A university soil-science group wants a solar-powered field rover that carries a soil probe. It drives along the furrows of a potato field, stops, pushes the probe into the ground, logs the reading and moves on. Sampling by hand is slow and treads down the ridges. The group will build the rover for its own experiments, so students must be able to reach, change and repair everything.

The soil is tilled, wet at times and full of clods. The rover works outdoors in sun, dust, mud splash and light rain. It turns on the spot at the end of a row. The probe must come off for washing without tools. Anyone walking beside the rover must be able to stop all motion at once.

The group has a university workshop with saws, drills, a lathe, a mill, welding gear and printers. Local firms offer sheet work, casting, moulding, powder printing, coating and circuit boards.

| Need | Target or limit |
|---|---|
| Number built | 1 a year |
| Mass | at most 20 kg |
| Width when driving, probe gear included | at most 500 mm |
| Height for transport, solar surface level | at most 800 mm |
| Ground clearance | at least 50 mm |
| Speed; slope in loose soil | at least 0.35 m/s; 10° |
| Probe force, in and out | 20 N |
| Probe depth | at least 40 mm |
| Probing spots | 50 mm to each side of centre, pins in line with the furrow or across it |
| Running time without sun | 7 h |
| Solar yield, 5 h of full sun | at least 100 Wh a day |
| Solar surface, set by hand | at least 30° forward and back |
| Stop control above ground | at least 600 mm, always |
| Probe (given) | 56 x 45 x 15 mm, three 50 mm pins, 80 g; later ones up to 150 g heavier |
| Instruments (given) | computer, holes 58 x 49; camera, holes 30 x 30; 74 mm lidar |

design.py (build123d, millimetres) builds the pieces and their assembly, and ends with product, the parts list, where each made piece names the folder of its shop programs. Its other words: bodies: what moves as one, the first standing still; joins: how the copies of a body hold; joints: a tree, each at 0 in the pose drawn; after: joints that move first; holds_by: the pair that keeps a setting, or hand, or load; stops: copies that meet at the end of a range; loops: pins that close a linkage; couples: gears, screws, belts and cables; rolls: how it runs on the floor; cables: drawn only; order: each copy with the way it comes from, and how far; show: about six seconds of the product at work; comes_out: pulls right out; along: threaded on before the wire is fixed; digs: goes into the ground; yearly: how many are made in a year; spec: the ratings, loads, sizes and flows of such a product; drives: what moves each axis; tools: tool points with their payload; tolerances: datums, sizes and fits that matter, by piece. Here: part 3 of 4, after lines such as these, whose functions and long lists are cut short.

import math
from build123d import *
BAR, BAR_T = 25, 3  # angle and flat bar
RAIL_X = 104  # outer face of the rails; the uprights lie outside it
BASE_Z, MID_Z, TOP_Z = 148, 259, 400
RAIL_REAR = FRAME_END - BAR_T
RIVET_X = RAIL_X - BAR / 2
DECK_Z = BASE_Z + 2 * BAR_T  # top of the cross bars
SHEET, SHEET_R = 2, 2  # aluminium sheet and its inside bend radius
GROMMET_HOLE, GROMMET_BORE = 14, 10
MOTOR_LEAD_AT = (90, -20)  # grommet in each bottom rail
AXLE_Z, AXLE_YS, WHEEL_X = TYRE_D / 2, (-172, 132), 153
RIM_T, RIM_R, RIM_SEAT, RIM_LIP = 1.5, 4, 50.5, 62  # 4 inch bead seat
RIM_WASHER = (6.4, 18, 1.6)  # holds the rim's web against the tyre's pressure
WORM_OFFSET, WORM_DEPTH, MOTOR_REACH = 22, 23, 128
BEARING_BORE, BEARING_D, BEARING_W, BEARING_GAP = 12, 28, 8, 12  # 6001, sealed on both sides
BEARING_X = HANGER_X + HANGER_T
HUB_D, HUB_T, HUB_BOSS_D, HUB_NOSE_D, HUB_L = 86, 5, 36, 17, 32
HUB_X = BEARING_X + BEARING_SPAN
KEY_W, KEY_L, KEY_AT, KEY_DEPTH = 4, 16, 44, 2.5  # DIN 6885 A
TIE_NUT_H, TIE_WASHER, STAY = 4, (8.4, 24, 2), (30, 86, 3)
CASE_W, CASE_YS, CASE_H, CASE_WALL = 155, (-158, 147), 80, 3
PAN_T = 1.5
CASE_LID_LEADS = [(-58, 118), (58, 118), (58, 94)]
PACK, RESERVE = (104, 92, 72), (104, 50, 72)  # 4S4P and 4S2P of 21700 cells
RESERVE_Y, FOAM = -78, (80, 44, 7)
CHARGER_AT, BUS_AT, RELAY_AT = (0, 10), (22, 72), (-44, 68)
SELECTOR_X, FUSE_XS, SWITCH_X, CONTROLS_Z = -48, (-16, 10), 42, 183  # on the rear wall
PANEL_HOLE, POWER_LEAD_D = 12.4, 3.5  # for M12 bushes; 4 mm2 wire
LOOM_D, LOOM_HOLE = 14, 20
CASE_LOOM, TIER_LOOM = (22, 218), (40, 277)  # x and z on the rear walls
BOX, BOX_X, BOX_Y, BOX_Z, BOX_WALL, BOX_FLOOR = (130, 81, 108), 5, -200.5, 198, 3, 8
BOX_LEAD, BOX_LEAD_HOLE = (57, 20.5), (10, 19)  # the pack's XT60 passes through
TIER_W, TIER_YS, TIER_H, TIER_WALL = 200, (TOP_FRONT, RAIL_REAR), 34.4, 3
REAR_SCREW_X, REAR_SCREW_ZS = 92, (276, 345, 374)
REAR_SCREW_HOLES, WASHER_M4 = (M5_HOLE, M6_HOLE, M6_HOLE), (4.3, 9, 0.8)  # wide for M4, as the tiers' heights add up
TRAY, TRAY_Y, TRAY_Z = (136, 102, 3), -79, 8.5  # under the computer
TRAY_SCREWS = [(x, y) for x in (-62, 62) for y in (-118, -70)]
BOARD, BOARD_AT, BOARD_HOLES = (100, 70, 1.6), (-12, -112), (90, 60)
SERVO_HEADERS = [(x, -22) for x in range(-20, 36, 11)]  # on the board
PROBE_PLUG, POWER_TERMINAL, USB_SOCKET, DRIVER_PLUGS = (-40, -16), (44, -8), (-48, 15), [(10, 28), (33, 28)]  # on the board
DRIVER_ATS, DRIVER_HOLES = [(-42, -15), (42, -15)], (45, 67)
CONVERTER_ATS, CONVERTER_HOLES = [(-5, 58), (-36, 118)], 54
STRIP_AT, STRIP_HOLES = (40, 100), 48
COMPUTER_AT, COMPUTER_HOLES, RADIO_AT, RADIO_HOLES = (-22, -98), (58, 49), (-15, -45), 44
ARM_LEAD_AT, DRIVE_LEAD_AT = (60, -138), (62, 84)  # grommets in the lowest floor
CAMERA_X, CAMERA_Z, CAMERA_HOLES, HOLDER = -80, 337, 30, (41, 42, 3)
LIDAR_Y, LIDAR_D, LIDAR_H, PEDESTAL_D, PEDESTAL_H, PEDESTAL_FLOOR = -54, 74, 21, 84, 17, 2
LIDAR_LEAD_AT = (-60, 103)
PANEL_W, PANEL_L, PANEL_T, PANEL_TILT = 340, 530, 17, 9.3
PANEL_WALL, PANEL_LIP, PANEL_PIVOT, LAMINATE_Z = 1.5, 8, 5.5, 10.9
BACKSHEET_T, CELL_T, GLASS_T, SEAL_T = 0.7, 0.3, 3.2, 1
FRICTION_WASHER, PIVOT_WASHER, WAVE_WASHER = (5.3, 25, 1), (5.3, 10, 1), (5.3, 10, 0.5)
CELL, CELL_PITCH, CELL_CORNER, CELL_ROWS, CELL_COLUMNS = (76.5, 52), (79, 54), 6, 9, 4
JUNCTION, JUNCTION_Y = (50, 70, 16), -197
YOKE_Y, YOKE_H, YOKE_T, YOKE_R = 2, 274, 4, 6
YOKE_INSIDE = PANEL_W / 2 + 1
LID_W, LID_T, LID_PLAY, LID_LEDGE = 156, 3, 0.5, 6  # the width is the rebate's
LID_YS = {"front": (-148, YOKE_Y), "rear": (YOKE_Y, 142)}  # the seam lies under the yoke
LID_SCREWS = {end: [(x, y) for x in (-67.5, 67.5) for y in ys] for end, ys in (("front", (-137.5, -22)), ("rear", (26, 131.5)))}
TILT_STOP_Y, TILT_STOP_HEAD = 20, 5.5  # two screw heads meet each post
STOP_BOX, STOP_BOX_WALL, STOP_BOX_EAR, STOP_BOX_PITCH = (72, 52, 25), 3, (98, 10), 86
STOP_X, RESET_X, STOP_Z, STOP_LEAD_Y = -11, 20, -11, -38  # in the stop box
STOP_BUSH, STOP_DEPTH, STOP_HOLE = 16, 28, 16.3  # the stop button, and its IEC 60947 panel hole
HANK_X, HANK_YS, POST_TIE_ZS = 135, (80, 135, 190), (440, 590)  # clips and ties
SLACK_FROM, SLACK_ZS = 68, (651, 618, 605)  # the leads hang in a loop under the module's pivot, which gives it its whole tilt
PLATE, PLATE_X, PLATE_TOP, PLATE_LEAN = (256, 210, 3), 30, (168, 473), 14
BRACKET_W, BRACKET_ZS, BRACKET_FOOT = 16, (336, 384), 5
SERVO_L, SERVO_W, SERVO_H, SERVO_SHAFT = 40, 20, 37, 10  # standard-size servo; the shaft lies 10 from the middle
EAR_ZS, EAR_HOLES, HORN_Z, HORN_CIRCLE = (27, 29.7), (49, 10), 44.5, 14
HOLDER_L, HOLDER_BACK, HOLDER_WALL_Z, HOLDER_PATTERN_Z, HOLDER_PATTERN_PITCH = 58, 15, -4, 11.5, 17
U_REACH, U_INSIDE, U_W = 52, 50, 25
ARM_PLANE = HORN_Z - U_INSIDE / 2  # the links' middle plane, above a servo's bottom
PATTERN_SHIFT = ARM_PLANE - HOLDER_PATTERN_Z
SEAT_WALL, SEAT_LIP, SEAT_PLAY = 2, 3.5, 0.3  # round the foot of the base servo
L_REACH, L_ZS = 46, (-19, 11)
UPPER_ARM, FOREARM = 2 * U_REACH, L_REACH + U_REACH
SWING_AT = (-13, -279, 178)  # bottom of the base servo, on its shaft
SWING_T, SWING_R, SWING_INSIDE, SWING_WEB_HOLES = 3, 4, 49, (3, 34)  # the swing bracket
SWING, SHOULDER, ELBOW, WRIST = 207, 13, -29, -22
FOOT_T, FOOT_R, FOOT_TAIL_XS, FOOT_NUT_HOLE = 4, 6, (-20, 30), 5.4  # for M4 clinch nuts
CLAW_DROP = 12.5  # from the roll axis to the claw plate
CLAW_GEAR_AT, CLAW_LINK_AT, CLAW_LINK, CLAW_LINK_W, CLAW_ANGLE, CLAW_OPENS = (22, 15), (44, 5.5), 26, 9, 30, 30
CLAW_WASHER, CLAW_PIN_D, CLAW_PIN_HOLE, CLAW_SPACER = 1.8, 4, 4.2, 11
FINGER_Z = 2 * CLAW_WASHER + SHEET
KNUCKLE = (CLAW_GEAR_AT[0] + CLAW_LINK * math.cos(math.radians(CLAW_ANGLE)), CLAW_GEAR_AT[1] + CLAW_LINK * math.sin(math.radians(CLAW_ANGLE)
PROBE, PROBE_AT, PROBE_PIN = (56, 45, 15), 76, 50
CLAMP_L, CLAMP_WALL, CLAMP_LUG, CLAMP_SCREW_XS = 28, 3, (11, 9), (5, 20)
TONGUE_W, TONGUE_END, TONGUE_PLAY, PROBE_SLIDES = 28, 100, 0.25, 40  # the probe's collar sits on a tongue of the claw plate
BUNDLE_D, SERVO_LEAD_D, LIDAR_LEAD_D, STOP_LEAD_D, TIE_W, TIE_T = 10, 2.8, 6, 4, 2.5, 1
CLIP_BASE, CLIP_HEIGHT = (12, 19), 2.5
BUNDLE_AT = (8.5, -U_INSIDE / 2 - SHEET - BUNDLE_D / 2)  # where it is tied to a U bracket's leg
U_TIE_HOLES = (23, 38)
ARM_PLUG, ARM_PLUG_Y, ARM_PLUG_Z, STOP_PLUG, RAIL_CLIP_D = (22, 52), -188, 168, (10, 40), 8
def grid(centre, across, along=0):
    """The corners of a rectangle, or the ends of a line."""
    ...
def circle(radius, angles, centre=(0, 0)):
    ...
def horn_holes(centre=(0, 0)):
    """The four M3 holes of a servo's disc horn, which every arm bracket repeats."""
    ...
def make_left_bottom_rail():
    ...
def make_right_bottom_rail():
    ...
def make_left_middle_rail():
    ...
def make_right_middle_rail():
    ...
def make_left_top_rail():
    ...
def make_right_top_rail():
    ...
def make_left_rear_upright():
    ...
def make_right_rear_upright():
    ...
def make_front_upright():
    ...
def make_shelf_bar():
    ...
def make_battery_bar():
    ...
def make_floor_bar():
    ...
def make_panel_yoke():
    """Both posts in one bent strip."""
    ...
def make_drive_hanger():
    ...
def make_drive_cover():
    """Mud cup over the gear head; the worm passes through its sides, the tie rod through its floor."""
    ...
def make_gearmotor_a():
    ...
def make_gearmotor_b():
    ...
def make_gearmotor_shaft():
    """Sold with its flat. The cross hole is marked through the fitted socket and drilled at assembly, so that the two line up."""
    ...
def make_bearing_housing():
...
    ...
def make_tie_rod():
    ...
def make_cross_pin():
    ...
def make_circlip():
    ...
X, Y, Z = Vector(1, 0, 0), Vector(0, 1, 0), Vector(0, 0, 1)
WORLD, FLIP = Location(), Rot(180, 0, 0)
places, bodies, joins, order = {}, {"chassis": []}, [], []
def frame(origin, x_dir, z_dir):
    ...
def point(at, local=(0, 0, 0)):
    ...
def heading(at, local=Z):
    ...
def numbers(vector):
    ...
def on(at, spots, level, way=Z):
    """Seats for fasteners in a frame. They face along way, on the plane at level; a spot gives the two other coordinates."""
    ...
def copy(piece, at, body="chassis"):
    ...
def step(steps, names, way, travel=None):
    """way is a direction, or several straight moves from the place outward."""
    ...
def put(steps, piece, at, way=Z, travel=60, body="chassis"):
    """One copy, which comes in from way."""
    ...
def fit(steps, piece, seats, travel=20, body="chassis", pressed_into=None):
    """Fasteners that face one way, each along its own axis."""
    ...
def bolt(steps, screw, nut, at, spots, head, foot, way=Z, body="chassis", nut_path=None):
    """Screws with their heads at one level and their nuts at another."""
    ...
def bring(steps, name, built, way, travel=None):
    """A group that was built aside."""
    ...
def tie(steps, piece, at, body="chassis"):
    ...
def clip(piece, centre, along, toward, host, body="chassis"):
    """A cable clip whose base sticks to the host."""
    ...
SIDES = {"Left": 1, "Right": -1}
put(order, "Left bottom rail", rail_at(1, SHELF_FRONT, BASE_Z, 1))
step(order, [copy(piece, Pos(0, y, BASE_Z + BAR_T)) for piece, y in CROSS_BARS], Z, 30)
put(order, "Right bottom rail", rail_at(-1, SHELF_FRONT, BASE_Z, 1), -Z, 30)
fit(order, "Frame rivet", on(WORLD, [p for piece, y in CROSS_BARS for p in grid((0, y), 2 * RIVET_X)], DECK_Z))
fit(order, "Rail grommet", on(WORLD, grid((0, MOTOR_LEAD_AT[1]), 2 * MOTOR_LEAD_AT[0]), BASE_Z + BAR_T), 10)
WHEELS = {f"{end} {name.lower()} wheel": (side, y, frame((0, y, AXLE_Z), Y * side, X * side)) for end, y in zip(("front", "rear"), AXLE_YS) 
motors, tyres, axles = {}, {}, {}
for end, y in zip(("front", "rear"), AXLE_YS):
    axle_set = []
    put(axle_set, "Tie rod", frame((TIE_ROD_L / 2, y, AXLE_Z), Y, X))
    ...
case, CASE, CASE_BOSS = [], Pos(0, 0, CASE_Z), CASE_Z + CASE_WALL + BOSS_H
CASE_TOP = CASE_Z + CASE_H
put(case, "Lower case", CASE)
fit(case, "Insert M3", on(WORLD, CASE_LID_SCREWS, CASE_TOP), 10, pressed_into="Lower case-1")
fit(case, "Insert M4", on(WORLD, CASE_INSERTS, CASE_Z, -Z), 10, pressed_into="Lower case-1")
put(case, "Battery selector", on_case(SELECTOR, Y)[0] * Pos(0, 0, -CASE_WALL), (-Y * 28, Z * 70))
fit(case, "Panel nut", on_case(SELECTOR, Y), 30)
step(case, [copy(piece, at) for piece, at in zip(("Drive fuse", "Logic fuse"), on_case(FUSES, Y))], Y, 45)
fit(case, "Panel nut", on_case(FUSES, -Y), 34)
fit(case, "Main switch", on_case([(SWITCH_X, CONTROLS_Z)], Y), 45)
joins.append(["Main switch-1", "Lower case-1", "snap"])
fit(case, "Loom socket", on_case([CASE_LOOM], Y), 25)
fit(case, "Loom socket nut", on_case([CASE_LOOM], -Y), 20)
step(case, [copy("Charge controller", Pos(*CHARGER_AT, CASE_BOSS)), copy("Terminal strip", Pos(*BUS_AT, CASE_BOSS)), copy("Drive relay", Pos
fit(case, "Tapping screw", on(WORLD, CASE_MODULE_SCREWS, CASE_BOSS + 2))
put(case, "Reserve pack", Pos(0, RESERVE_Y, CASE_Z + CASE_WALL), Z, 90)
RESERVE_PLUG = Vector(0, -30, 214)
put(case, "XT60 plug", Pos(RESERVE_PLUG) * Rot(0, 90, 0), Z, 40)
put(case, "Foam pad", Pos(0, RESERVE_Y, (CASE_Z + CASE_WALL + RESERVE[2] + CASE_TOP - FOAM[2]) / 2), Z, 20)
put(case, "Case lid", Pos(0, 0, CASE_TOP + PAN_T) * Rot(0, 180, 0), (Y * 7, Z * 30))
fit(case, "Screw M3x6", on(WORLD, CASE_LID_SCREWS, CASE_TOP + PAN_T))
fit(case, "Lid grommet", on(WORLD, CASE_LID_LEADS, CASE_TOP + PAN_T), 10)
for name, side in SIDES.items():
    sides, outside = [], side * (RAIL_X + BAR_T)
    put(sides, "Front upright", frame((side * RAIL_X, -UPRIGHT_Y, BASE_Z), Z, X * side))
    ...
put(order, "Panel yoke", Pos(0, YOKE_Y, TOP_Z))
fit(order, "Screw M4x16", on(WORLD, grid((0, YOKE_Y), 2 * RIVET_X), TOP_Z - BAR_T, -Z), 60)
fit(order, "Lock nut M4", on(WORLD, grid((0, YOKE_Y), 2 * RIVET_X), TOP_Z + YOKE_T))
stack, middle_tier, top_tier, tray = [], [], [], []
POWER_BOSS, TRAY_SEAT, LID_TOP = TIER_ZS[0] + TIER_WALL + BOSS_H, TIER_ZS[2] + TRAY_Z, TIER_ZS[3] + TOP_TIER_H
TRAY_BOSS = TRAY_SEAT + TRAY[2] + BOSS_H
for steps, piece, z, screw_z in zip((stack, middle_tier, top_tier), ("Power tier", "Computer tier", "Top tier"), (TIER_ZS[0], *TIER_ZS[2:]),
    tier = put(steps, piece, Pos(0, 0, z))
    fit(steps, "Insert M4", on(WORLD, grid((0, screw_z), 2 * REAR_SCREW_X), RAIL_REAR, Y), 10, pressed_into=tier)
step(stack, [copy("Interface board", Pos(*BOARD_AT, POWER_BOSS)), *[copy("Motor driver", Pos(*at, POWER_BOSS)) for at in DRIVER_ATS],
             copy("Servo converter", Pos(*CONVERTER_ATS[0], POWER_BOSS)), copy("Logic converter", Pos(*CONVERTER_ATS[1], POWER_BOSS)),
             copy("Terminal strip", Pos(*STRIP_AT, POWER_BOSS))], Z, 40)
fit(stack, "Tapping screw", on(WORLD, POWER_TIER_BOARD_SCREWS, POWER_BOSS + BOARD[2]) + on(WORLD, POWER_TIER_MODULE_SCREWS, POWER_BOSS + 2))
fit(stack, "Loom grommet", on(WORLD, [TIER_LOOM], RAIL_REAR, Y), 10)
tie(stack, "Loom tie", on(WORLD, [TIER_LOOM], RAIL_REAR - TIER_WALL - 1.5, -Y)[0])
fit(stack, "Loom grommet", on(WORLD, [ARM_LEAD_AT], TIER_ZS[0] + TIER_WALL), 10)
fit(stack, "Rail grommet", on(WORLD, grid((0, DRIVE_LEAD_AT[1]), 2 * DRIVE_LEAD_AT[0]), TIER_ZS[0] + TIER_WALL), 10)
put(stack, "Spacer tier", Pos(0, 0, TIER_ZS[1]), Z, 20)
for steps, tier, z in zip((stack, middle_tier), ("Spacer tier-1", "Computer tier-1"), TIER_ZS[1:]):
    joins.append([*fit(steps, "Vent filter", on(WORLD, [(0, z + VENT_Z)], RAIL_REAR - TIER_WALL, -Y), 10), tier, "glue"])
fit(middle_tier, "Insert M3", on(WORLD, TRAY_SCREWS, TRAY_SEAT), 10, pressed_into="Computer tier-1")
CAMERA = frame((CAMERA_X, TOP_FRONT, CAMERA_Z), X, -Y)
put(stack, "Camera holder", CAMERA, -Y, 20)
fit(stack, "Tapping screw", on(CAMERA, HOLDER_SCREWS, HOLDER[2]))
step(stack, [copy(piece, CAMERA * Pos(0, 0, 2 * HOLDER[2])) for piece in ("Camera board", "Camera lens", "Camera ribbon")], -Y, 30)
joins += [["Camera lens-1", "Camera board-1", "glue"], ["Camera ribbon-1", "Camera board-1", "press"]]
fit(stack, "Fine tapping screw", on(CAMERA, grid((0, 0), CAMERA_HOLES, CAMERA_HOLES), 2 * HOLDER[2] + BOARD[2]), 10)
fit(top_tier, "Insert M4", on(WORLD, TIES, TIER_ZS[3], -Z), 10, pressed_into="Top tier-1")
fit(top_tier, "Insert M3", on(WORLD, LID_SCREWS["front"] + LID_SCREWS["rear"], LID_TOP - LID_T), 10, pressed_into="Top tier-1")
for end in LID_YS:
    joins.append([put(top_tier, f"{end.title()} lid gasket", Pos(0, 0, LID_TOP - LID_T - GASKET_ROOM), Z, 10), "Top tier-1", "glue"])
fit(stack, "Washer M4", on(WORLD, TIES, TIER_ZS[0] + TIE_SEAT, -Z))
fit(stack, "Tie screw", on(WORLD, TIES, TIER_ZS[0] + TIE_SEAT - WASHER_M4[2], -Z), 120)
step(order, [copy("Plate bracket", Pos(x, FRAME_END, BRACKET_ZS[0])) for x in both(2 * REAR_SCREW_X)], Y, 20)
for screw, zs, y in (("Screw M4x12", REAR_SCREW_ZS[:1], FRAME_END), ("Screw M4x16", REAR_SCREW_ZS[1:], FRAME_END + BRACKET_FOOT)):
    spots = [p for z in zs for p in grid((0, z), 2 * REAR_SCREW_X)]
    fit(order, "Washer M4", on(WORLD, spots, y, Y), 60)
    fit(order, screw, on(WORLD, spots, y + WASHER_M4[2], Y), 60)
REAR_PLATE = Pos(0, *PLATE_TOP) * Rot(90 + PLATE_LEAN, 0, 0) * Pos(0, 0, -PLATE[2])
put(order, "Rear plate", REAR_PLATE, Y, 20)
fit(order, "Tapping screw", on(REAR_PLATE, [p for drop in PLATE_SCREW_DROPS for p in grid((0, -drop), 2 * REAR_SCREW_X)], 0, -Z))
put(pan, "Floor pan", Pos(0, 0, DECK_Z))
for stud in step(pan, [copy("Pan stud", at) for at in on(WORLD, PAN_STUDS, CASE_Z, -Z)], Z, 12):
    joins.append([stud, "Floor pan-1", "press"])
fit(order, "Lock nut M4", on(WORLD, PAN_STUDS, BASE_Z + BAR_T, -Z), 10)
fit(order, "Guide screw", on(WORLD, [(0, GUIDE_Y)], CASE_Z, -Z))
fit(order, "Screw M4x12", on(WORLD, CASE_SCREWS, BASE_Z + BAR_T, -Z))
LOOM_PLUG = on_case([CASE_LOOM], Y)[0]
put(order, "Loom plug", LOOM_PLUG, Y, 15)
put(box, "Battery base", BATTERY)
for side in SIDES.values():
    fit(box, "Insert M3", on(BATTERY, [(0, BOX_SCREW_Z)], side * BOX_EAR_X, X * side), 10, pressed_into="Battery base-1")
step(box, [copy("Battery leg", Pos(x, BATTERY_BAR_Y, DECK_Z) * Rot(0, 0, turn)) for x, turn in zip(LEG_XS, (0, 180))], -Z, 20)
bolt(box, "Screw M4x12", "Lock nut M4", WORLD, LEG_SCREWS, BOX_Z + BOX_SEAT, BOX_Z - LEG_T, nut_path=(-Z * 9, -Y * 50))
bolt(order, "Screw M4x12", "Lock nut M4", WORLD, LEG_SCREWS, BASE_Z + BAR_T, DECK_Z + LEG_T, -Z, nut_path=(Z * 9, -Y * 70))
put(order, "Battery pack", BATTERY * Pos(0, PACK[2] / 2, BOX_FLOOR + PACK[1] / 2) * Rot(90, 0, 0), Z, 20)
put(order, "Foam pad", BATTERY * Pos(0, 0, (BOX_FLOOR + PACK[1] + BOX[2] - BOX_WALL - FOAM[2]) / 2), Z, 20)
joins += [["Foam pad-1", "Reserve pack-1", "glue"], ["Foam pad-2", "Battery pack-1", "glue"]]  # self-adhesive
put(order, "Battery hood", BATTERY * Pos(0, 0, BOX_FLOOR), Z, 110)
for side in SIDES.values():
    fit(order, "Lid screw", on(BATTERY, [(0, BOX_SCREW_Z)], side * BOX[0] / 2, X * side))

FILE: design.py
# the arm; in a link's frame x runs along the link and z along its joint, toward the horn
TURRET = Pos(*SWING_AT) * Pos(0, 0, HORN_Z + SWING_T + HOLDER_BACK) * Rot(0, 0, SWING) * Rot(90, 0, 0)
SHOULDER_AT = TURRET * Pos(SERVO_SHAFT, 0, PATTERN_SHIFT)
UPPER = SHOULDER_AT * Rot(0, 0, SHOULDER)
FORE = UPPER * Pos(UPPER_ARM, 0, 0) * Rot(0, 0, ELBOW)
HAND = FORE * Pos(FOREARM, 0, 0) * Rot(0, 0, WRIST)
UNDER, ABOUT = Pos(0, 0, -ARM_PLANE), Rot(0, 0, 180)
SERVOS = {
    "swing": Pos(*SWING_AT),
    "shoulder": SHOULDER_AT * ABOUT * UNDER,
    "elbow": FORE * UNDER,
    "wrist": HAND * UNDER,
    "roll": HAND * frame((FRONT_PATTERN[0] - HOLDER_PATTERN_Z, 2 * HOLDER_BACK, FRONT_PATTERN[1] - SERVO_SHAFT), Z, X),
}
CLAW = SERVOS["roll"] * frame((0, 0, HORN_Z), Z, -Y) * Pos(0, 0, -CLAW_DROP)
SERVOS["claw"] = CLAW * Pos(*CLAW_GEAR_AT, CLAW_WASHER - HORN_Z) * Rot(0, 0, -90)
HOLDERS = {joint: SERVOS[joint] * Pos(SERVO_SHAFT, 0, 0) * (WORLD if joint == "elbow" else ABOUT) for joint in SERVOS if joint != "claw"}
HORNS = {"swing": Pos(*SWING_AT) * Rot(0, 0, SWING), "shoulder": UPPER * UNDER, "elbow": UPPER * Pos(UPPER_ARM, 0, 0) * UNDER, "wrist": FORE * Pos(FOREARM, 0, 0) * UNDER,
         "roll": SERVOS["roll"], "claw": SERVOS["claw"] * Rot(0, 0, CLAW_ANGLE)}
# joint: its servo, the body of the case, the body of the horn
ARM = {"swing": ("Servo", "chassis", "turret"), "shoulder": ("Shoulder servo", "turret", "upper arm"), "elbow": ("Elbow servo", "forearm", "upper arm"),
       "wrist": ("Wrist servo", "hand", "forearm"), "roll": ("Servo", "hand", "claw"), "claw": ("Servo", "claw", "claw drive arm")}
servos, INTO_SEAT = {}, (Z * (SEAT_LIP + 0.5), -Y * 30)


def holder(steps, joint, way):
    name = put(steps, "Servo holder", HOLDERS[joint], way, 30, ARM[joint][1])
    if joint != "roll":
        nut = put(steps, "Pivot nut", SERVOS[joint] * Pos(0, 0, HOLDER_WALL_Z), -heading(SERVOS[joint]), 6, ARM[joint][1])
        joins.append([nut, name, "press"])


def servo(steps, joint):
    """The servo on its four screws, then its horn."""
    piece, fixed, moving = ARM[joint]
    at, ears = SERVOS[joint], grid((SERVO_SHAFT, 0), *EAR_HOLES)
    way = heading(HOLDERS[joint], Y) if joint in HOLDERS else -heading(at)
    if joint == "swing":
        way = INTO_SEAT
    servos[joint] = step(steps, [copy(piece, at, fixed), copy(piece + " output", HORNS[joint], moving)], way, 30)
    if joint == "swing":  # nuts on top, where a socket has room
        bolt(steps, "Screw M3x10", "Lock nut M3", at, ears, EAR_ZS[0] - SHEET, EAR_ZS[1], -Z, fixed)
    elif joint in HOLDERS:
        bolt(steps, "Screw M3x10", "Lock nut M3", at, ears, EAR_ZS[1], EAR_ZS[0] - SHEET, Z, fixed)
    else:
        fit(steps, "Screw M3x6", on(at, ears, EAR_ZS[0], -Z), 10, fixed)
    put(steps, "Servo horn", HORNS[joint], heading(at), 10, moving)
    fit(steps, "Horn screw", on(at, [(0, 0)], HORN_SEAT), 10, moving)


def horn_screws(steps, joint):
    fit(steps, "Horn screw", on(HORNS[joint], horn_holes(), HORN_Z + SHEET), 8, ARM[joint][2])


def idler(steps, joint, bracket):
    """The bearing in a U bracket's far leg, in line with the horn."""
    piece, fixed, moving = ARM[joint]
    at = SERVOS[joint] * Pos(0, 0, HORN_Z - U_INSIDE - SHEET) * FLIP
    outer, inner = step(steps, [copy("Idler outer ring", at, moving), copy("Idler inner ring", at, fixed)], heading(at), 10)
    joins.append([outer, bracket, "press"])
    fit(steps, "Screw M3x8", on(at, [(0, 0)], 1.2), 12, fixed)


def pivot(steps, joint, bracket):
    horn_screws(steps, joint)
    idler(steps, joint, bracket)


arm, upper, fore, hand, claw, probe = [], [], [], [], [], []
put(arm, "Arm foot", Pos(0, 0, DECK_Z))
fit(arm, "Foot nut", on(WORLD, FOOT_SCREWS, DECK_Z + FOOT_T), 6, pressed_into="Arm foot-1")
holder(arm, "swing", -Y)
put(arm, "Servo seat", HOLDERS["swing"], INTO_SEAT)
bolt(arm, "Screw M3x12", "Lock nut M3", WORLD, FOOT_HOLDER_SCREWS, FOOT_WALL_Y - SHEET, FOOT_WALL_Y + FOOT_T, -Y)
servo(arm, "swing")
idler(arm, "swing", put(arm, "Swing bracket", HORNS["swing"] * Pos(0, 0, HORN_Z - SWING_INSIDE / 2), heading(TURRET, X), 50, "turret"))
holder(arm, "shoulder", Z)
fit(arm, "Screw M3x8", on(HORNS["swing"], horn_holes(), HORN_Z + SWING_T + SHEET), 10, "turret")
bolt(arm, "Screw M3x10", "Lock nut M3", HORNS["swing"], TURRET_SCREWS, HORN_Z + SWING_T + SHEET, HORN_Z, Z, "turret")
servo(arm, "shoulder")
lower_u = put(upper, "Long U bracket", UPPER, body="upper arm")
upper_u = put(upper, "Long U bracket", UPPER * Pos(UPPER_ARM, 0, 0) * ABOUT, heading(UPPER, X), 20, "upper arm")
bolt(upper, "Screw M3x8", "Lock nut M3", UPPER, horn_holes(), U_REACH + SHEET, U_REACH - SHEET, X, "upper arm")
bring(arm, "upper arm", upper, heading(UPPER, X), 50)
pivot(arm, "shoulder", lower_u)
put(fore, "L bracket", FORE, body="forearm")
fore_u = put(fore, "Long U bracket", FORE * Pos(FOREARM, 0, 0) * ABOUT, heading(FORE, X), 20, "forearm")
bolt(fore, "Screw M3x8", "Lock nut M3", FORE, horn_holes(), L_REACH + SHEET, L_REACH - SHEET, X, "forearm")
holder(fore, "elbow", heading(FORE, Y))
bolt(fore, "Screw M3x8", "Lock nut M3", FORE, horn_holes(FRONT_PATTERN), SHEET - HOLDER_BACK, -SHEET - HOLDER_BACK, Y, "forearm")
servo(fore, "elbow")
bring(arm, "forearm", fore, heading(UPPER, X), 50)
pivot(arm, "elbow", upper_u)
holder(hand, "wrist", Z)
holder(hand, "roll", heading(HAND, Y))
bolt(hand, "Screw M3x6", "Thin nut M3", HAND, horn_holes(FRONT_PATTERN), HOLDER_BACK + SHEET, HOLDER_BACK - SHEET, Y, "hand")
servo(hand, "wrist")
servo(hand, "roll")
bring(arm, "hand", hand, heading(FORE, X), 50)
pivot(arm, "wrist", fore_u)
put(claw, "Claw plate", CLAW, body="claw")
fit(claw, "Servo spacer", on(CLAW, CLAW_SERVO_HOLES, -SHEET, -Z), 10, "claw")
fit(claw, "Screw M3x6", on(CLAW, CLAW_SERVO_HOLES, 0), 10, "claw")
CLAW_UP = heading(CLAW)
CLAW_PIVOTS = {(side, part): CLAW * Pos(x, side * y, 0) * Rot(0, 0, side * CLAW_ANGLE) for side in (1, -1) for part, (x, y) in (("arm", CLAW_GEAR_AT), ("link", CLAW_LINK_AT))}
CLAW_BODIES = {(1, "arm"): "claw drive arm", (-1, "arm"): "claw idle arm", (1, "link"): "drive side link", (-1, "link"): "idle side link"}
FINGERS = {1: "drive side finger", -1: "idle side finger"}


def claw_pin(steps, at, body):
    """A shoulder screw that stands on the plate at z = 0, with its nut below."""
    fit(steps, "Claw pin", [at], 12, body)
    fit(steps, "Thin nut M3", [at * Pos(0, 0, -SHEET) * FLIP], 2, body)


def claw_lever(steps, piece, key):
    put(steps, "Claw washer", CLAW_PIVOTS[key], CLAW_UP, 10, "claw")
    put(steps, piece, CLAW_PIVOTS[key] * Pos(0, 0, CLAW_WASHER), CLAW_UP, 30, CLAW_BODIES[key])
    claw_pin(steps, CLAW_PIVOTS[key], "claw")


claw_lever(claw, "Claw idle arm", (-1, "arm"))
servo(claw, "claw")
bring(arm, "claw", claw, heading(CLAW, X), 30)
horn_screws(arm, "roll")
put(arm, "Claw drive arm", CLAW_PIVOTS[1, "arm"] * Pos(0, 0, CLAW_WASHER), CLAW_UP, 30, "claw drive arm")
horn_screws(arm, "claw")
for side in FINGERS:
    claw_lever(arm, "Claw link", (side, "link"))
PROBE_PLACE = CLAW * Pos(PROBE_AT, 0, CLAW_DROP)
put(probe, "Probe clamp", PROBE_PLACE, body="probe")
put(probe, "Soil probe", PROBE_PLACE, heading(CLAW, X), 40, "probe")
bolt(probe, "Clamp screw", "Lock nut M3", PROBE_PLACE, CLAMP_SCREWS, CLAMP_LUG[0] / 2, -CLAMP_LUG[0] / 2, Y, "probe")
joins.append(["Probe clamp-1", "Soil probe-1", "clamp"])
bring(arm, "probe", probe, heading(CLAW, X), PROBE_SLIDES)

for side, finger in FINGERS.items():
    tips = {CLAW_BODIES[side, part]: CLAW_PIVOTS[side, part] * Pos(CLAW_LINK, 0, CLAW_WASHER + SHEET) for part in ("arm", "link")}
    for body, at in tips.items():
        put(arm, "Claw washer", at, CLAW_UP, 10, body)
    put(arm, "Claw finger", CLAW * Pos(KNUCKLE[0], side * KNUCKLE[1], FINGER_Z + SHEET * (side < 0)) * (WORLD if side > 0 else FLIP), CLAW_UP, 20, finger)
    for body, at in tips.items():
        claw_pin(arm, at, body)
bring(order, "arm", arm, -Y, 80)
fit(order, "Screw M4x12", on(WORLD, FOOT_SCREWS, BASE_Z + BAR_T, -Z))
ARM_PLUG_AT = Vector(RAIL_X - BAR_T - CLIP_HEIGHT - ARM_PLUG[0] / 2, ARM_PLUG_Y, ARM_PLUG_Z)
joins.append([put(order, "Arm plug", frame(ARM_PLUG_AT, X, Y), (Z * 12, -Y * 90)), clip("Plug clip", ARM_PLUG_AT, -Y, X, "Left bottom rail-1"), "tie"])

# the stack is closed when its leads are in; the computer's tray and both lids come out again with it in place
put(tray, "Computer tray", Pos(0, 0, TRAY_SEAT))
step(tray, [copy("Computer", Pos(*COMPUTER_AT, TRAY_BOSS)), copy("Radio module", Pos(*RADIO_AT, TRAY_BOSS) * Rot(0, 0, 180))], Z, 40)
fit(tray, "Fine tapping screw", on(WORLD, TRAY_MODULE_SCREWS, TRAY_BOSS + BOARD[2]))
bring(order, "tray", tray, Z, 80)
fit(order, "Screw M3x8", on(WORLD, TRAY_SCREWS, TRAY_SEAT + TRAY[2]), 70)
lids = {end: [] for end in LID_YS}
LIDAR, GLAND = Pos(0, LIDAR_Y, LID_TOP), Pos(*LIDAR_LEAD_AT, LID_TOP) * Rot(0, 0, -50)
put(lids["front"], "Front lid", Pos(0, 0, LID_TOP - LID_T))
put(lids["front"], "Lidar pedestal", LIDAR, Z, 20)
step(lids["front"], [copy("Lidar base", LIDAR * Pos(0, 0, PEDESTAL_FLOOR)), copy("Lidar head", LIDAR * Pos(0, 0, PEDESTAL_H), "lidar head")], Z, 30)
fit(lids["front"], "Screw M3x10", on(LIDAR, LIDAR_SCREWS, -LID_T, -Z))
put(lids["rear"], "Rear lid", Pos(0, 0, LID_TOP - LID_T))
put(lids["rear"], "Elbow gland", GLAND, Z, 20)
fit(lids["rear"], "Panel nut", on(GLAND, [(0, 0)], -LID_T, -Z), 12)
for end, away in zip(lids, (-Y, Y)):
    bring(order, end + " lid", lids[end], (Z * (LID_T + 0.5), away * (BAR / 2 + 1), Z * 30))
    fit(order, "Lid screw", on(WORLD, LID_SCREWS[end], LID_TOP))

# the solar module: each wafer is cut into two columns and three rows of cells
PIVOT = (0, YOKE_Y, TOP_Z + YOKE_H)
PANEL = Pos(*PIVOT) * Rot(PANEL_TILT, 0, 0) * Pos(0, 0, -PANEL_PIVOT)
GLASS_Z = LAMINATE_Z + BACKSHEET_T + CELL_T
module = [copy("Panel frame", PANEL, "panel"), copy("Panel backsheet", PANEL * Pos(0, 0, LAMINATE_Z), "panel"), copy("Panel glass", PANEL * Pos(0, 0, GLASS_Z), "panel"),
          copy("Panel seal", PANEL * Pos(0, 0, GLASS_Z + GLASS_T), "panel"), copy("Junction box", PANEL * Pos(0, JUNCTION_Y, LAMINATE_Z), "panel")]
for row in range(CELL_ROWS):
    for column in range(CELL_COLUMNS):
        at = PANEL * Pos((column - (CELL_COLUMNS - 1) / 2) * CELL_PITCH[0], (row - (CELL_ROWS - 1) / 2) * CELL_PITCH[1], GLASS_Z - CELL_T / 2)
        module.append(copy("Solar cell" if row % 3 == 1 else "Corner cell", at * Rot(180 * (row % 3 == 0), 180 * (column % 2 == 0), 0), "panel"))
step(order, module, Z, 60)
for side in SIDES.values():
    level = lambda x: on(PANEL, [(0, PANEL_PIVOT)], side * x, X * side)
    put(order, "Friction washer", level(PANEL_W / 2)[0], Z, 30, "panel")
    put(order, "Pivot bolt", level(PANEL_W / 2 - PANEL_WALL)[0] * FLIP, -X * side, 30, "panel")
    fit(order, "Pivot washer", level(YOKE_INSIDE + YOKE_T), 20, "panel")
    fit(order, "Wave washer", level(YOKE_INSIDE + YOKE_T + PIVOT_WASHER[2]), 20, "panel")
    fit(order, "Wing nut", level(YOKE_INSIDE + YOKE_T + PIVOT_WASHER[2] + WAVE_WASHER[2]), 20, "panel")
    bolt(order, "Stop screw", "Lock nut M3", PANEL, grid((0, PANEL_PIVOT), 2 * TILT_STOP_Y), side * PANEL_W / 2, side * (PANEL_W / 2 - PANEL_WALL), X * side, "panel")
buttons, STOP = [], PANEL * Pos(0, PANEL_L / 2, 0)
put(buttons, "Stop box", STOP, body="panel")
for piece, x, nut, travel in (("Stop button", STOP_X, "Stop button nut", STOP_DEPTH), ("Reset button", RESET_X, "Panel nut", 20)):
    fit(buttons, piece, on(STOP, [(x, STOP_Z)], STOP_BOX_WALL, Y), 45, "panel")
    put(buttons, nut, on(STOP, [(x, STOP_Z)], 0, -Y)[0], (-heading(STOP, Y) * travel, heading(STOP) * STOP_BOX[2]), body="panel")
bring(order, "stop box", buttons, -heading(PANEL), 30)
bolt(order, "Screw M3x10", "Lock nut M3", STOP, STOP_BOX_SCREWS, STOP_BOX_WALL, -PANEL_WALL, Y, "panel")

# the wheels
for wheel, (side, y, at) in WHEELS.items():
    steps, out, middle = [], X * side, at * Pos(0, 0, WHEEL_X) * Rot(0, 0, -90)
    tyres[wheel] = put(steps, "Tyre", middle, body=wheel)
    steps.append({"put": [copy("Inner tube", middle, wheel)], "in_place": "opened"})  # pushed in limp and then blown up
    put(steps, "Rim half", middle * FLIP, -out, 40, wheel)
    put(steps, "Rim half", middle, out, 40, wheel)
    put(steps, "Wheel hub", at * Pos(0, 0, HUB_X), -out, 60, wheel)
    fit(steps, "Rim washer", on(middle, RIM_HOLES, RIM_T), 40, wheel)
    bolt(steps, "Wheel bolt", "Wheel nut", middle, RIM_HOLES, RIM_T + RIM_WASHER[2], -RIM_T - HUB_T, Z, wheel)
    fit(order, "Axle key", [at * frame((BEARING_BORE / 2 - KEY_DEPTH, 0, BEARING_X + KEY_AT), Z, X)], 10, wheel)
    bring(order, wheel, steps, out, 90)
    fit(order, "Axle washer", on(at, [(0, 0)], HUB_X + HUB_L), 40, wheel)
    fit(order, "Axle nut", on(at, [(0, 0)], HUB_X + HUB_L + 2), 40, wheel)

XT60S = {1: Vector(92, -40, 182), -1: Vector(-90, 15, 174)}  # the front pack's plug, and the socket for a mains charger
SOLAR_PLUG, STOP_PLUG_AT = Vector(74, 160, 290), Vector(60, 160, 290)
step(order, [copy("XT60 plug", Pos(at)) for at in XT60S.values()], Z, 20)
step(order, [copy("Solar plug", Pos(SOLAR_PLUG)), copy("Stop plug", Pos(STOP_PLUG_AT))], -Z, 80)

# ---------------------------------------------------------------- cables
cables = []
RED, BLACK, ORANGE = "red rubber", "black rubber", "#e0782a rubber"


def lead(d, finish, *corners, shift=(0, 0, 0)):
    """A cable along straights with round bends. A corner is a point on the chassis, or (body, point)."""
    corners = [(c[0], Vector(c[1]) + shift) if isinstance(c, tuple) and isinstance(c[0], str) else ("chassis", Vector(c) + shift) for c in corners]
    spots = [p for body, p in corners]
    ways = [(b - a).normalized() for a, b in zip(spots, spots[1:])]
    turns = [0, *[math.tan(math.radians(a.get_angle(b)) / 2) for a, b in zip(ways, ways[1:])], 0]
    room = [((b - a).length - 0.3) / max(s + t, 1e-6) for a, b, s, t in zip(spots, spots[1:], turns, turns[1:])]
    through = [(corners[0][0], spots[0], ways[0])]
    for k in range(1, len(spots) - 1):
        back = turns[k] * min(room[k - 1], room[k], 4 * d if turns[k] > 0.6 else 14 * d)
        through += [(corners[k][0], spots[k] - ways[k - 1] * back, ways[k - 1]), (corners[k][0], spots[k] + ways[k] * back, ways[k])]
    through.append((corners[-1][0], spots[-1], ways[-1]))
    apart = [t for k, t in enumerate(through) if k in (0, len(through) - 1) or (t[1] - through[k - 1][1]).length > 1 and (t[1] - spots[-1]).length > 1]
    cables.append({"d": d, "finish": finish, "through": [[body, numbers(p), numbers(way)] for body, p, way in apart]})


def pair(d, *corners, apart=(1, 1, 0), ends=((), ())):
    """Plus and minus side by side; then each may go its own way to its terminal."""
    for finish, sign, end in zip((RED, BLACK), (1, -1), ends):
        shift = Vector(apart) * (sign * 0.45 * d)
        lead(d, finish, *corners, *[Vector(p) - shift for p in end], shift=shift)


def hop(a, b, z):
    """Up from one terminal, across at the height z, down to another."""
    return a, (a[0], a[1], z), (b[0], b[1], z), b


def bus(way, row=1):
    """A screw of the lower case's strip. Its ways: 0 the selected pack, 1 ground, 2 switched, 3 drives."""
    return BUS_AT[0] + 9.6 * (way - 1.5), BUS_AT[1] + 4.5 * row, CASE_BOSS + 11


def upper_bus(way, row):
    """A screw of the lowest tier's strip. Its ways: 0 switched, 1 ground, 2 drives, 3 ground."""
    return STRIP_AT[0] + 9.6 * (way - 1.5), STRIP_AT[1] + 4.5 * row, POWER_BOSS + 11


def on_board(spot, height=0):
    return BOARD_AT[0] + spot[0], BOARD_AT[1] + spot[1], POWER_BOSS + BOARD[2] + height


GAP_Z = (CASE_TOP + PAN_T + MID_Z - BAR_T) / 2  # cables cross between the lower case and the stack
RIGHT_INLET, LEFT_INLET, PACK_INLET = CASE_LID_LEADS
REAR_WALL, STUD_Z = CASE_YS[1], CASE_BOSS + 53
along = lambda body, at, *spots: [(body, point(at, p)) for p in spots]
down_to = lambda screw, z: [(*screw[:2], z), screw]
charger = lambda k: (CHARGER_AT[0] + 24 * k, CHARGER_AT[1] + 28.5, CASE_BOSS + 14)  # -1 battery, 0 mains adaptor, 1 solar module
selector = lambda k, z: [(SELECTOR_X + 10 * k, y, height) for y, height in ((REAR_WALL - 46, z), (REAR_WALL - 46, CONTROLS_Z), (REAR_WALL - 31, CONTROLS_Z))]  # -1 front pack, 0 common, 1 reserve
fuse = lambda k, side: [(FUSE_XS[k] + 2.2 * side, REAR_WALL - y, CONTROLS_Z) for y in (34, 49)]
coil = lambda k: [(RELAY_AT[0] + x, RELAY_AT[1] + 5 * k, CASE_BOSS + z) for x, z in ((26, 14), (35, 17), (35, 34))]

# the solar leads lie in a hank in three clips under the rear half; with the stop lead they run down the left post and along the top rail
HANK_Z, LEAD_Z = LAMINATE_Z - CLIP_HEIGHT - LOOM_D / 2, LAMINATE_Z - CLIP_HEIGHT - RAIL_CLIP_D / 2
slant = Vector(0, -135, LEAD_Z), Vector(HANK_X, 30, LEAD_Z)
under_panel = [(0, JUNCTION_Y + JUNCTION[1] / 2, LEAD_Z), *slant]
for turn, (y, way) in enumerate(((HANK_YS[-1] + 15, 1), (HANK_YS[0] - 15, -1), (HANK_YS[-1] + 15, 1))):
    z = HANK_Z + 4.5 - 3 * turn
    under_panel += [(HANK_X, y, z), (HANK_X - 17, y + 20 * way, z), (HANK_X, y + 40 * way, z - 1.5), (HANK_X + 17, y + 20 * way, z - 3), (HANK_X, y, z - 3)]
under_panel.append((HANK_X, SLACK_FROM, HANK_Z - 4.5))
ON_RAIL, ON_WALL = Vector(RIVET_X, 80, TOP_Z + CLIP_HEIGHT + RAIL_CLIP_D / 2), Vector(70, RAIL_REAR + CLIP_HEIGHT + RAIL_CLIP_D / 2, 345)
slack = (HANK_X, YOKE_Y, SLACK_ZS[0]), (HANK_X + 8, POST_BUNDLE[1] + 4, SLACK_ZS[1]), (*POST_BUNDLE, SLACK_ZS[2])
down_post = [Vector(p) for p in (*slack, (*POST_BUNDLE, ON_RAIL.Z), (ON_RAIL.X, POST_BUNDLE[1], ON_RAIL.Z), (ON_RAIL.X, 125, ON_RAIL.Z), (ON_WALL.X, ON_WALL.Y, ON_RAIL.Z), ON_WALL - Z * 18)]
pair(3, *along("panel", PANEL, *under_panel), *[p + Vector(0, 1, 1) for p in down_post], SOLAR_PLUG + Z * 10, apart=(1.15, 0, 0))
pair(3, SOLAR_PLUG - Z * 10, (SOLAR_PLUG.X, SOLAR_PLUG.Y, GAP_Z), (LEFT_INLET[0], LEFT_INLET[1] + 2, GAP_Z), (LEFT_INLET[0], LEFT_INLET[1] + 2, 212), *down_to(charger(1), 212), apart=(1.15, 0, 0))
pair(3, *down_to(charger(-1), 204)[::-1], apart=(-1.15, 0, 0), ends=[down_to(bus(way, -1), 204) for way in (0, 1)])
for y in HANK_YS:
    clip("Large clip", point(PANEL, (HANK_X, y, HANK_Z)), heading(PANEL, Y), heading(PANEL), "Panel backsheet-1", "panel")
clip("Small clip", point(PANEL, (slant[0] + slant[1]) / 2), heading(PANEL, slant[1] - slant[0]), heading(PANEL), "Panel backsheet-1", "panel")
for z in POST_TIE_ZS:
    joins.append([tie(order, "Post tie", Pos(0, 0, z)), "Panel yoke-1", "tie"])
clip("Small clip", ON_RAIL, Y, -Z, "Left top rail-1")
clip("Small clip", ON_WALL, Z, -Y, "Computer tier-1")

# each pack through its plug to the selector; the mains adaptor's socket to the charge controller
outlet, beside_rail = (BOX_X + BOX_LEAD[0], BOX_Y + BOX_LEAD[1]), RAIL_X - 6
pair(POWER_LEAD_D, (BOX_X + PACK[0] / 2, outlet[1], 256), (*outlet, 246), (*outlet, 186), (beside_rail, -156, 186), (beside_rail, -90, 186), XT60S[1] - Y * 11, apart=(0, 0.9, 0.9))
pair(POWER_LEAD_D, XT60S[1] + Y * 11, (beside_rail, 10, 186), (beside_rail, PACK_INLET[1], 186), (beside_rail, PACK_INLET[1], GAP_Z), (*PACK_INLET, GAP_Z), (*PACK_INLET, 212), apart=(0, -0.9, 0.9),
     ends=(selector(-1, 212), down_to(bus(1), 212)))
pair(POWER_LEAD_D, (0, RESERVE_Y + RESERVE[1] / 2, RESERVE_PLUG.Z), RESERVE_PLUG - Y * 8, apart=(-2.3, 0, 0))
pair(POWER_LEAD_D, RESERVE_PLUG + Y * 11, RESERVE_PLUG + Y * 40, (0, 50, 208), apart=(-1.15, 0, 0), ends=(selector(1, 208), down_to(bus(1, -1), 208)))
pair(3, XT60S[-1] + Y * 6, (-95, 60, 172), (-95, 138, 172), (-95, 138, GAP_Z), (*RIGHT_INLET, GAP_Z), (*RIGHT_INLET, 222), (-10, 100, 222), *down_to(charger(0), 222), apart=(-1, 0, 0.6))

# from the selector through the drive fuse and the relay's contact, and through the logic fuse and the main switch
lead(POWER_LEAD_D, RED, *selector(0, 203)[::-1], (0, REAR_WALL - 46, 203), *down_to(bus(0), 203))
lead(POWER_LEAD_D, RED, *fuse(0, 1), (FUSE_XS[0], 90, 198), *down_to(bus(0), 198))
lead(POWER_LEAD_D, RED, *fuse(0, -1), (FUSE_XS[0] - 4, 92, STUD_Z), (RELAY_AT[0] + 10, RELAY_AT[1] + 1.5, STUD_Z))
lead(POWER_LEAD_D, RED, (RELAY_AT[0] - 8, RELAY_AT[1] - 2.5, STUD_Z), (RELAY_AT[0] - 8, 48, STUD_Z), *down_to(bus(3, -1), STUD_Z))
lead(2.4, RED, *fuse(1, -1), (FUSE_XS[1], 90, 194), *down_to(bus(0), 194))
lead(2.4, RED, *fuse(1, 1), (SWITCH_X - 2.5, REAR_WALL - 49, CONTROLS_Z), (SWITCH_X - 2.5, REAR_WALL - 17.1, CONTROLS_Z))
lead(2.4, RED, (SWITCH_X + 2.5, REAR_WALL - 17.1, CONTROLS_Z), (SWITCH_X + 2.5, 112, CONTROLS_Z), (SWITCH_X + 2.5, 98, 196), *down_to(bus(2), 196))

# the relay's coil: from the switched way through the stop button, then through the reset button or the relay's own auxiliary contact
lead(2, RED, *coil(1), *down_to(bus(2), coil(1)[-1][2]))
lead(2, BLACK, *coil(-1), *down_to(bus(1, -1), coil(-1)[-1][2]))
stop_inlet = (LEFT_INLET[0], LEFT_INLET[1] - 2.2)
lead(STOP_LEAD_D, BLACK, *coil(0)[:2], (*coil(0)[-1][:2], 222), (*stop_inlet, 222), (*stop_inlet, GAP_Z), (STOP_PLUG_AT.X, STOP_PLUG_AT.Y, GAP_Z), STOP_PLUG_AT - Z * STOP_PLUG[1] / 2)
lead(STOP_LEAD_D, BLACK, STOP_PLUG_AT + Z * STOP_PLUG[1] / 2, *[p + Vector(1.2, -0.8, -1) for p in down_post[::-1]], *along("panel", PANEL, (HANK_X + 4.8, SLACK_FROM, HANK_Z), (HANK_X + 4.8, 210, HANK_Z)),
     *along("panel", STOP, (HANK_X - 30, STOP_LEAD_Y, STOP_Z), (STOP_X - 3, STOP_LEAD_Y, STOP_Z), (STOP_X - 3, STOP_BOX_WALL - STOP_DEPTH, STOP_Z)))
lead(2, RED, *along("panel", STOP, (STOP_X + 3, STOP_BOX_WALL - STOP_DEPTH, STOP_Z), (STOP_X + 3, -32, STOP_Z), (RESET_X, -32, STOP_Z), (RESET_X, STOP_BOX_WALL - 20, STOP_Z)))

# the wrapped loom arches in front of the rear plate; its ground, switched and drive cores fan out to their ways in the lower case
for way, d, finish in ((1, POWER_LEAD_D, BLACK), (2, 2.4, RED), (3, POWER_LEAD_D, RED)):
    x = CASE_LOOM[0] + 4 * (way - 2)
    lead(d, finish, (x, REAR_WALL - 18, CASE_LOOM[1]), (x, 100, CASE_LOOM[1]), *down_to(bus(way), CASE_LOOM[1]))
ON_BRACKET = Vector(-REAR_SCREW_X - BRACKET_W / 2 - CLIP_HEIGHT - LOOM_D / 2, 165, 368)
on_plate = lambda drop: point(REAR_PLATE, (144, -drop, PLATE[2] + CLIP_HEIGHT + LOOM_D / 2))
lead(LOOM_D, BLACK, point(LOOM_PLUG, LOOM_OUTLET), point(LOOM_PLUG, LOOM_OUTLET) - X * 58, ON_BRACKET - Z * 30, ON_BRACKET + Z * 38, (-34, 167, 441),
     (60, 167, 441), on_plate(75), on_plate(205), (TIER_LOOM[0], 198, TIER_LOOM[1]), (TIER_LOOM[0], STRIP_AT[1] + 9, TIER_LOOM[1]))
clip("Large clip", ON_BRACKET, Z, X, "Plate bracket-1")
clip("Large clip", on_plate(135), heading(REAR_PLATE, Y), -heading(REAR_PLATE), "Rear plate-1")

# in the lowest tier
CONVERTER_TOP, DRIVER_TOP = POWER_BOSS + 19, POWER_BOSS + 13
for x, y in DRIVER_ATS:
    pair(3, *hop((x, y + 31.5, DRIVER_TOP), (STRIP_AT[0] + 9.6, STRIP_AT[1] - 4), 312 + x / 12)[:3], apart=(-1.15, 0, 0), ends=([upper_bus(2, -1)], [upper_bus(3, -1)]))
    lead(2, "grey rubber", *hop(on_board(DRIVER_PLUGS[x > 0]), (x, y - 32.5, POWER_BOSS + 10), 296))
for (x, y), way in zip(CONVERTER_ATS, (2, 0)):
    pair(2.4, *hop((x + 15, y, CONVERTER_TOP), upper_bus((way + 1) / 2, 1), 302)[:3], apart=(0, 1.15, 0), ends=([upper_bus(way, 1)], [upper_bus(1, 1)]))
entry = on_board((POWER_TERMINAL[0] + 5, POWER_TERMINAL[1]), 4)
pair(3, *hop((CONVERTER_ATS[0][0] - 3, CONVERTER_ATS[0][1], CONVERTER_TOP), (entry[0] + 18, *entry[1:]), 306), entry, apart=(0, 1.9, 0))
logic, power_pins = (CONVERTER_ATS[1][0] - 15, CONVERTER_ATS[1][1]), (COMPUTER_AT[0] - 20, COMPUTER_AT[1] + 24.5)
pair(2, (*logic, CONVERTER_TOP), (*logic, 322), (power_pins[0], -12, 322), (power_pins[0], -12, 376), (*power_pins, 376), (*power_pins, TRAY_BOSS + 10), apart=(1.15, 0, 0))

# each gearmotor's six cores: motor and encoder
for side, y, at in WHEELS.values():
    k, tail = math.copysign(1, y), y - math.copysign(MOTOR_REACH, y)
    x, z, up = side * (MOTOR_LEAD_AT[0] + 2.2 * k), AXLE_Z + WORM_OFFSET, (side * (DRIVE_LEAD_AT[0] + 2.2 * k), DRIVE_LEAD_AT[1])
    driver = (side * (DRIVER_ATS[1][0] + 11 * k), DRIVER_ATS[1][1] + 31.5, DRIVER_TOP)
    lead(4, BLACK, (x, tail, z), (x, MOTOR_LEAD_AT[1], z), (x, MOTOR_LEAD_AT[1], 163), (x, 131, 163), (x, 131, GAP_Z), (*up, GAP_Z), (*up, 299), (*driver[:2], 299), driver)

# the computer's leads
usb = lambda y, z: (COMPUTER_AT[0] + 54.5, COMPUTER_AT[1] + y, TRAY_BOSS + z)
socket = on_board(USB_SOCKET)
lead(3, BLACK, usb(-19, 6), (50, *usb(-19, 6)[1:]), (50, -142, TRAY_BOSS + 6), (50, -142, 322), (socket[0] - 22, socket[1], 322), (socket[0] - 22, socket[1], socket[2] + 6), on_board(USB_SOCKET, 6))
lead(3, BLACK, usb(-19, 13), (66, *usb(-19, 13)[1:]), (66, -8, TRAY_BOSS + 3), (RADIO_AT[0], -8, TRAY_BOSS + 3), (RADIO_AT[0], RADIO_AT[1] + 14, TRAY_BOSS + 3))
lead(4, BLACK, usb(-1, 13), (54, *usb(-1, 13)[1:]), (54, -20, 364), (*LIDAR_LEAD_AT, 364), (*LIDAR_LEAD_AT, LID_TOP - 10))
on_lid = Vector(0, 44, LID_TOP + 12), point(GLAND, (48, 0, 6))
lead(LIDAR_LEAD_D, BLACK, (0, LIDAR_Y + LIDAR_D / 2 - 1, LID_TOP + 12), *on_lid, point(GLAND, (16, 0, 6)))
for x in (24, 38):
    tie(order, "Lidar lead tie", GLAND * frame((x, 0, 6), Z, X))
lead(0.4, ORANGE, point(CAMERA, (0, 23.5, -6)), (CAMERA_X, -135, 362), (COMPUTER_AT[0] + 13.5, COMPUTER_AT[1] - 16, 368), (COMPUTER_AT[0] + 13.5, COMPUTER_AT[1] - 16, TRAY_BOSS + 7))

# the arm's bundle, tied to its links, round the shelf to its plug, and from there up behind the left front upright; loops at each joint give it the joint's whole range
plug_end = lambda side: ARM_PLUG_AT + Y * side * ARM_PLUG[1] / 2
bundle = [*along("hand", HAND, (25, 14, -52)), *along("forearm", FORE, (82, *BUNDLE_AT), (42, *BUNDLE_AT), (8, 14, -54)), *along("upper arm", UPPER, (84, *BUNDLE_AT), (40, *BUNDLE_AT)),
          *along("turret", TURRET, (-8, 17, -33)), (48, -280, 228), (74, -264, 186), plug_end(-1) - Y * 24, plug_end(-1)]
inboard = [plug_end(1), (ARM_PLUG_AT.X, -140, ARM_PLUG_Z), (ARM_PLUG_AT.X, -140, GAP_Z), (*ARM_LEAD_AT, GAP_Z), (*ARM_LEAD_AT, 306)]
outlet_of = lambda joint, *spots: along(ARM[joint][1], SERVOS[joint], (-12, 0, 2.5), *spots)
starts = {
    "swing": (outlet_of("swing", (-24, 0, 2.5), (-38, 21, 0), (-42, 22, -28), (-24, 22, -42), (-4, 22, -30), (62, 22, -27)), 9),
    "shoulder": (outlet_of("shoulder", (-22, 0, 2.5), (-22, -26, 2.5), (-12, -24, -18)), 6),
    "elbow": (outlet_of("elbow", (-22, 0, 2.5), (-22, 32, 2.5), (-8, 34, -16), (-4, 16, -16)), 4),
    "wrist": (outlet_of("wrist", (-24, 0, 2.5), (-24, 30, 2.5), (-8, 32, -16), (-2, 16, -16)), 1),
    "roll": (outlet_of("roll", (-44, 0, 2.5), (-44, 2, -24), (-24, 14, -20)), 1),
    "claw": (outlet_of("claw", (-56, 0, 2.5), (-60, -26, 14)), 0),
}
for k, (start, joined) in enumerate(starts.values()):
    a, b = circle((BUNDLE_D - SERVO_LEAD_D) / 2 - 0.2, [60 * k])[0]
    beside, header, finish = Vector(1, -1, 0).normalized() * a + Vector(1, 1, 2).normalized() * b, on_board(SERVO_HEADERS[k]), (ORANGE, "#b8322a rubber")[k % 2]
    shifted = lambda corners: [(c[0], c[1] + beside) if isinstance(c, tuple) and isinstance(c[0], str) else Vector(c) + beside for c in corners]
    lead(SERVO_LEAD_D, finish, *start, *shifted(bundle[joined:]))
    lead(SERVO_LEAD_D, finish, *shifted(inboard), (*header[:2], 306 + beside.Z), header)
lead(4, BLACK, *along("probe", PROBE_PLACE, (-2, 0, 0), (-22, 0, 2), (-28, 52, 12), (-66, 56, 6)), *bundle)
lead(4, BLACK, *inboard, (*on_board(PROBE_PLUG)[:2], 312), on_board(PROBE_PLUG))

for body, link, length in (("forearm", FORE, FOREARM), ("upper arm", UPPER, UPPER_ARM)):
    tie(order, "Cable tie", link * frame((length - U_TIE_HOLES[1], 0, 0), Y, X), body)
way = Vector(bundle[8]) - Vector(bundle[7])
order.append({"put": [copy("Bundle sleeve", frame(Vector(bundle[7]) + way * 0.15, way.cross(Z), way))], "in_place": "threaded"})

# ---------------------------------------------------------------- the assembly
def copies(name, piece):
    return [at * piece for at in places[name]]


if __name__ == "__main__":
    servo_case, servo_output = make_servo(), make_servo_output()
    assembly = Compound(children=[
        *copies("Left bottom rail", make_left_bottom_rail()),  # Left bottom rail
        *copies("Shelf bar", make_shelf_bar()),  # Shelf bar
        *copies("Battery bar", make_battery_bar()),  # Battery bar
        *copies("Floor bar", make_floor_bar()),  # Floor bar
        *copies("Right bottom rail", make_right_bottom_rail()),  # Right bottom rail
        *copies("Frame rivet", make_rivet()),  # Frame rivet
        *copies("Rail grommet", make_grommet(GROMMET_HOLE, GROMMET_BORE, BAR_T)),  # Rail grommet
        *copies("Tie rod", make_tie_rod()),  # Tie rod
        *copies("Tie nut", make_nut(8, 13, TIE_NUT_H)),  # Tie nut
        *copies("Lock nut M8", make_nut(8, 13, 6.8, 2.4)),  # Lock nut M8
        *copies("Cable stay", make_cable_stay()),  # Cable stay
        *copies("Tie washer", sleeve(*TIE_WASHER)),  # Tie washer
        *copies("Drive cover", make_drive_cover()),  # Drive cover
        *copies("Bearing housing", make_bearing_housing()),  # Bearing housing
        *copies("Bearing outer ring", sleeve(17.2, BEARING_D, BEARING_W)),  # Bearing outer ring
        *copies("Bearing inner ring", sleeve(BEARING_BORE, 17.1, BEARING_W)),  # Bearing inner ring
        *copies("Outer spacer", make_outer_spacer()),  # Outer spacer
        *copies("Inner spacer", make_inner_spacer()),  # Inner spacer
        *copies("Circlip", make_circlip()),  # Circlip
        *copies("Stub axle", make_stub_axle()),  # Stub axle
        *copies("Drive hanger", make_drive_hanger()),  # Drive hanger
        *copies("Hanger nut", make_clinch_nut(5, 6.4, 8.7, 2)),  # Hanger nut
        *copies("Gearmotor A", make_gearmotor_a()),  # Gearmotor A
        *copies("Gearmotor shaft", make_gearmotor_shaft()),  # Gearmotor shaft
        *copies("Motor screw", make_cap_screw(5, 16)),  # Motor screw
        *copies("Cross pin", make_cross_pin()),  # Cross pin
        *copies("Tapping screw", make_tapping_screw(2.9, 9.5)),  # Tapping screw
        *copies("Gearmotor B", make_gearmotor_b()),  # Gearmotor B
        *copies("Hanger screw", make_button_screw(5, 10)),  # Hanger screw
        *copies("Lower case", make_lower_case()),  # Lower case
        *copies("Insert M3", make_insert(3, 5)),  # Insert M3
        *copies("Charge controller", make_charge_controller()),  # Charge controller
        *copies("Terminal strip", make_terminal_strip()),  # Terminal strip
        *copies("Drive relay", make_relay()),  # Drive relay
        *copies("Stop box", make_stop_box()),  # Stop box
        *copies("Stop button", make_stop_button()),  # Stop button
        *copies("Reset button", make_reset_button()),  # Reset button
        *copies("Stop button nut", sleeve(STOP_BUSH, 20, 5)),  # Stop button nut
        *copies("Battery selector", make_battery_selector()),  # Battery selector
        *copies("Drive fuse", make_fuse_holder()),  # Drive fuse
        *copies("Logic fuse", make_fuse_holder()),  # Logic fuse
        *copies("Loom socket", make_loom_socket()),  # Loom socket
        *copies("Loom socket nut", sleeve(LOOM_HOLE, 26, 4)),  # Loom socket nut
        *copies("Loom plug", make_loom_plug()),  # Loom plug
        *copies("Panel nut", make_nut(12, 18, 6)),  # Panel nut
        *copies("Main switch", make_main_switch()),  # Main switch
        *copies("Loom grommet", make_grommet(LOOM_HOLE, LOOM_D + 1, TIER_WALL)),  # Loom grommet
        *copies("Floor pan", make_floor_pan()),  # Floor pan
        *copies("Pan stud", make_pan_stud()),  # Pan stud
        *copies("Guide screw", make_guide_screw()),  # Guide screw
        *copies("Screw M4x16", make_button_screw(4, 16)),  # Screw M4x16
        *copies("Lock nut M4", make_nut(4, 7, 3.2, 1.8)),  # Lock nut M4
        *copies("Loom tie", make_cable_tie(LOOM_D)),  # Loom tie
        *copies("Reserve pack", make_battery_pack(RESERVE)),  # Reserve pack
        *copies("Battery pack", make_battery_pack(PACK)),  # Battery pack
        *copies("Foam pad", make_foam_pad()),  # Foam pad
        *copies("Case lid", make_case_lid()),  # Case lid
        *copies("Screw M3x6", make_button_screw(3, 6)),  # Screw M3x6
        *copies("Lid grommet", make_grommet(GROMMET_HOLE, GROMMET_BORE, PAN_T)),  # Lid grommet
        *copies("Front upright", make_front_upright()),  # Front upright
        *copies("Left middle rail", make_left_middle_rail()),  # Left middle rail
        *copies("Left top rail", make_left_top_rail()),  # Left top rail
        *copies("Left rear upright", make_left_rear_upright()),  # Left rear upright
        *copies("Right middle rail", make_right_middle_rail()),  # Right middle rail
        *copies("Right top rail", make_right_top_rail()),  # Right top rail
        *copies("Right rear upright", make_right_rear_upright()),  # Right rear upright
        *copies("Power tier", make_power_tier()),  # Power tier
        *copies("Insert M4", make_insert(4, 6)),  # Insert M4
        *copies("Computer tier", make_computer_tier()),  # Computer tier
        *copies("Top tier", make_top_tier()),  # Top tier
        *copies("Computer tray", make_computer_tray()),  # Computer tray
        *copies("Front lid", make_front_lid()),  # Front lid
        *copies("Rear lid", make_rear_lid()),  # Rear lid
        *copies("Front lid gasket", make_lid_gasket("front")),  # Front lid gasket
        *copies("Rear lid gasket", make_lid_gasket("rear")),  # Rear lid gasket
        *copies("Vent filter", make_vent_filter()),  # Vent filter
        *copies("Lid screw", make_lid_screw()),  # Lid screw
        *copies("Interface board", make_interface_board()),  # Interface board
        *copies("Motor driver", make_motor_driver()),  # Motor driver
        *copies("Servo converter", make_converter()),  # Servo converter
        *copies("Logic converter", make_converter()),  # Logic converter
        *copies("Spacer tier", make_spacer_tier()),  # Spacer tier
        *copies("Computer", make_computer()),  # Computer
        *copies("Radio module", make_radio()),  # Radio module
        *copies("Fine tapping screw", make_tapping_screw(2.2, 6.5)),  # Fine tapping screw
        *copies("Camera holder", make_camera_holder()),  # Camera holder
        *copies("Camera board", make_camera_board()),  # Camera board
        *copies("Camera lens", make_camera_lens()),  # Camera lens
        *copies("Camera ribbon", make_camera_ribbon()),  # Camera ribbon
        *copies("Lidar pedestal", make_lidar_pedestal()),  # Lidar pedestal
        *copies("Lidar base", make_lidar_base()),  # Lidar base
        *copies("Lidar head", make_lidar_head()),  # Lidar head
        *copies("Screw M3x10", make_button_screw(3, 10)),  # Screw M3x10
        *copies("Elbow gland", make_elbow_gland()),  # Elbow gland
        *copies("Washer M4", sleeve(*WASHER_M4)),  # Washer M4
        *copies("Tie screw", make_cap_screw(4, 100)),  # Tie screw
        *copies("Screw M4x12", make_button_screw(4, 12)),  # Screw M4x12
        *copies("Plate bracket", make_plate_bracket()),  # Plate bracket
        *copies("Rear plate", make_rear_plate()),  # Rear plate
        *copies("Panel yoke", make_panel_yoke()),  # Panel yoke
        *copies("Battery base", make_battery_base()),  # Battery base
        *copies("Battery leg", make_battery_leg()),  # Battery leg
        *copies("Battery hood", make_battery_hood()),  # Battery hood
        *copies("Long tapping screw", make_tapping_screw(2.9, 16)),  # Long tapping screw
        *copies("Arm foot", make_arm_foot()),  # Arm foot
        *copies("Foot nut", make_clinch_nut(4, FOOT_NUT_HOLE, 7.9, 2)),  # Foot nut
        *copies("Screw M3x12", make_button_screw(3, 12)),  # Screw M3x12
        *copies("Swing bracket", make_swing_bracket()),  # Swing bracket
        *copies("Servo holder", make_servo_holder()),  # Servo holder
        *copies("Thin nut M3", make_nut(3, 5.5, 1.5)),  # Thin nut M3
        *copies("Servo", servo_case),  # Servo
        *copies("Servo output", servo_output),  # Servo output
        *copies("Screw M3x8", make_button_screw(3, 8)),  # Screw M3x8
        *copies("Servo seat", make_servo_seat()),  # Servo seat
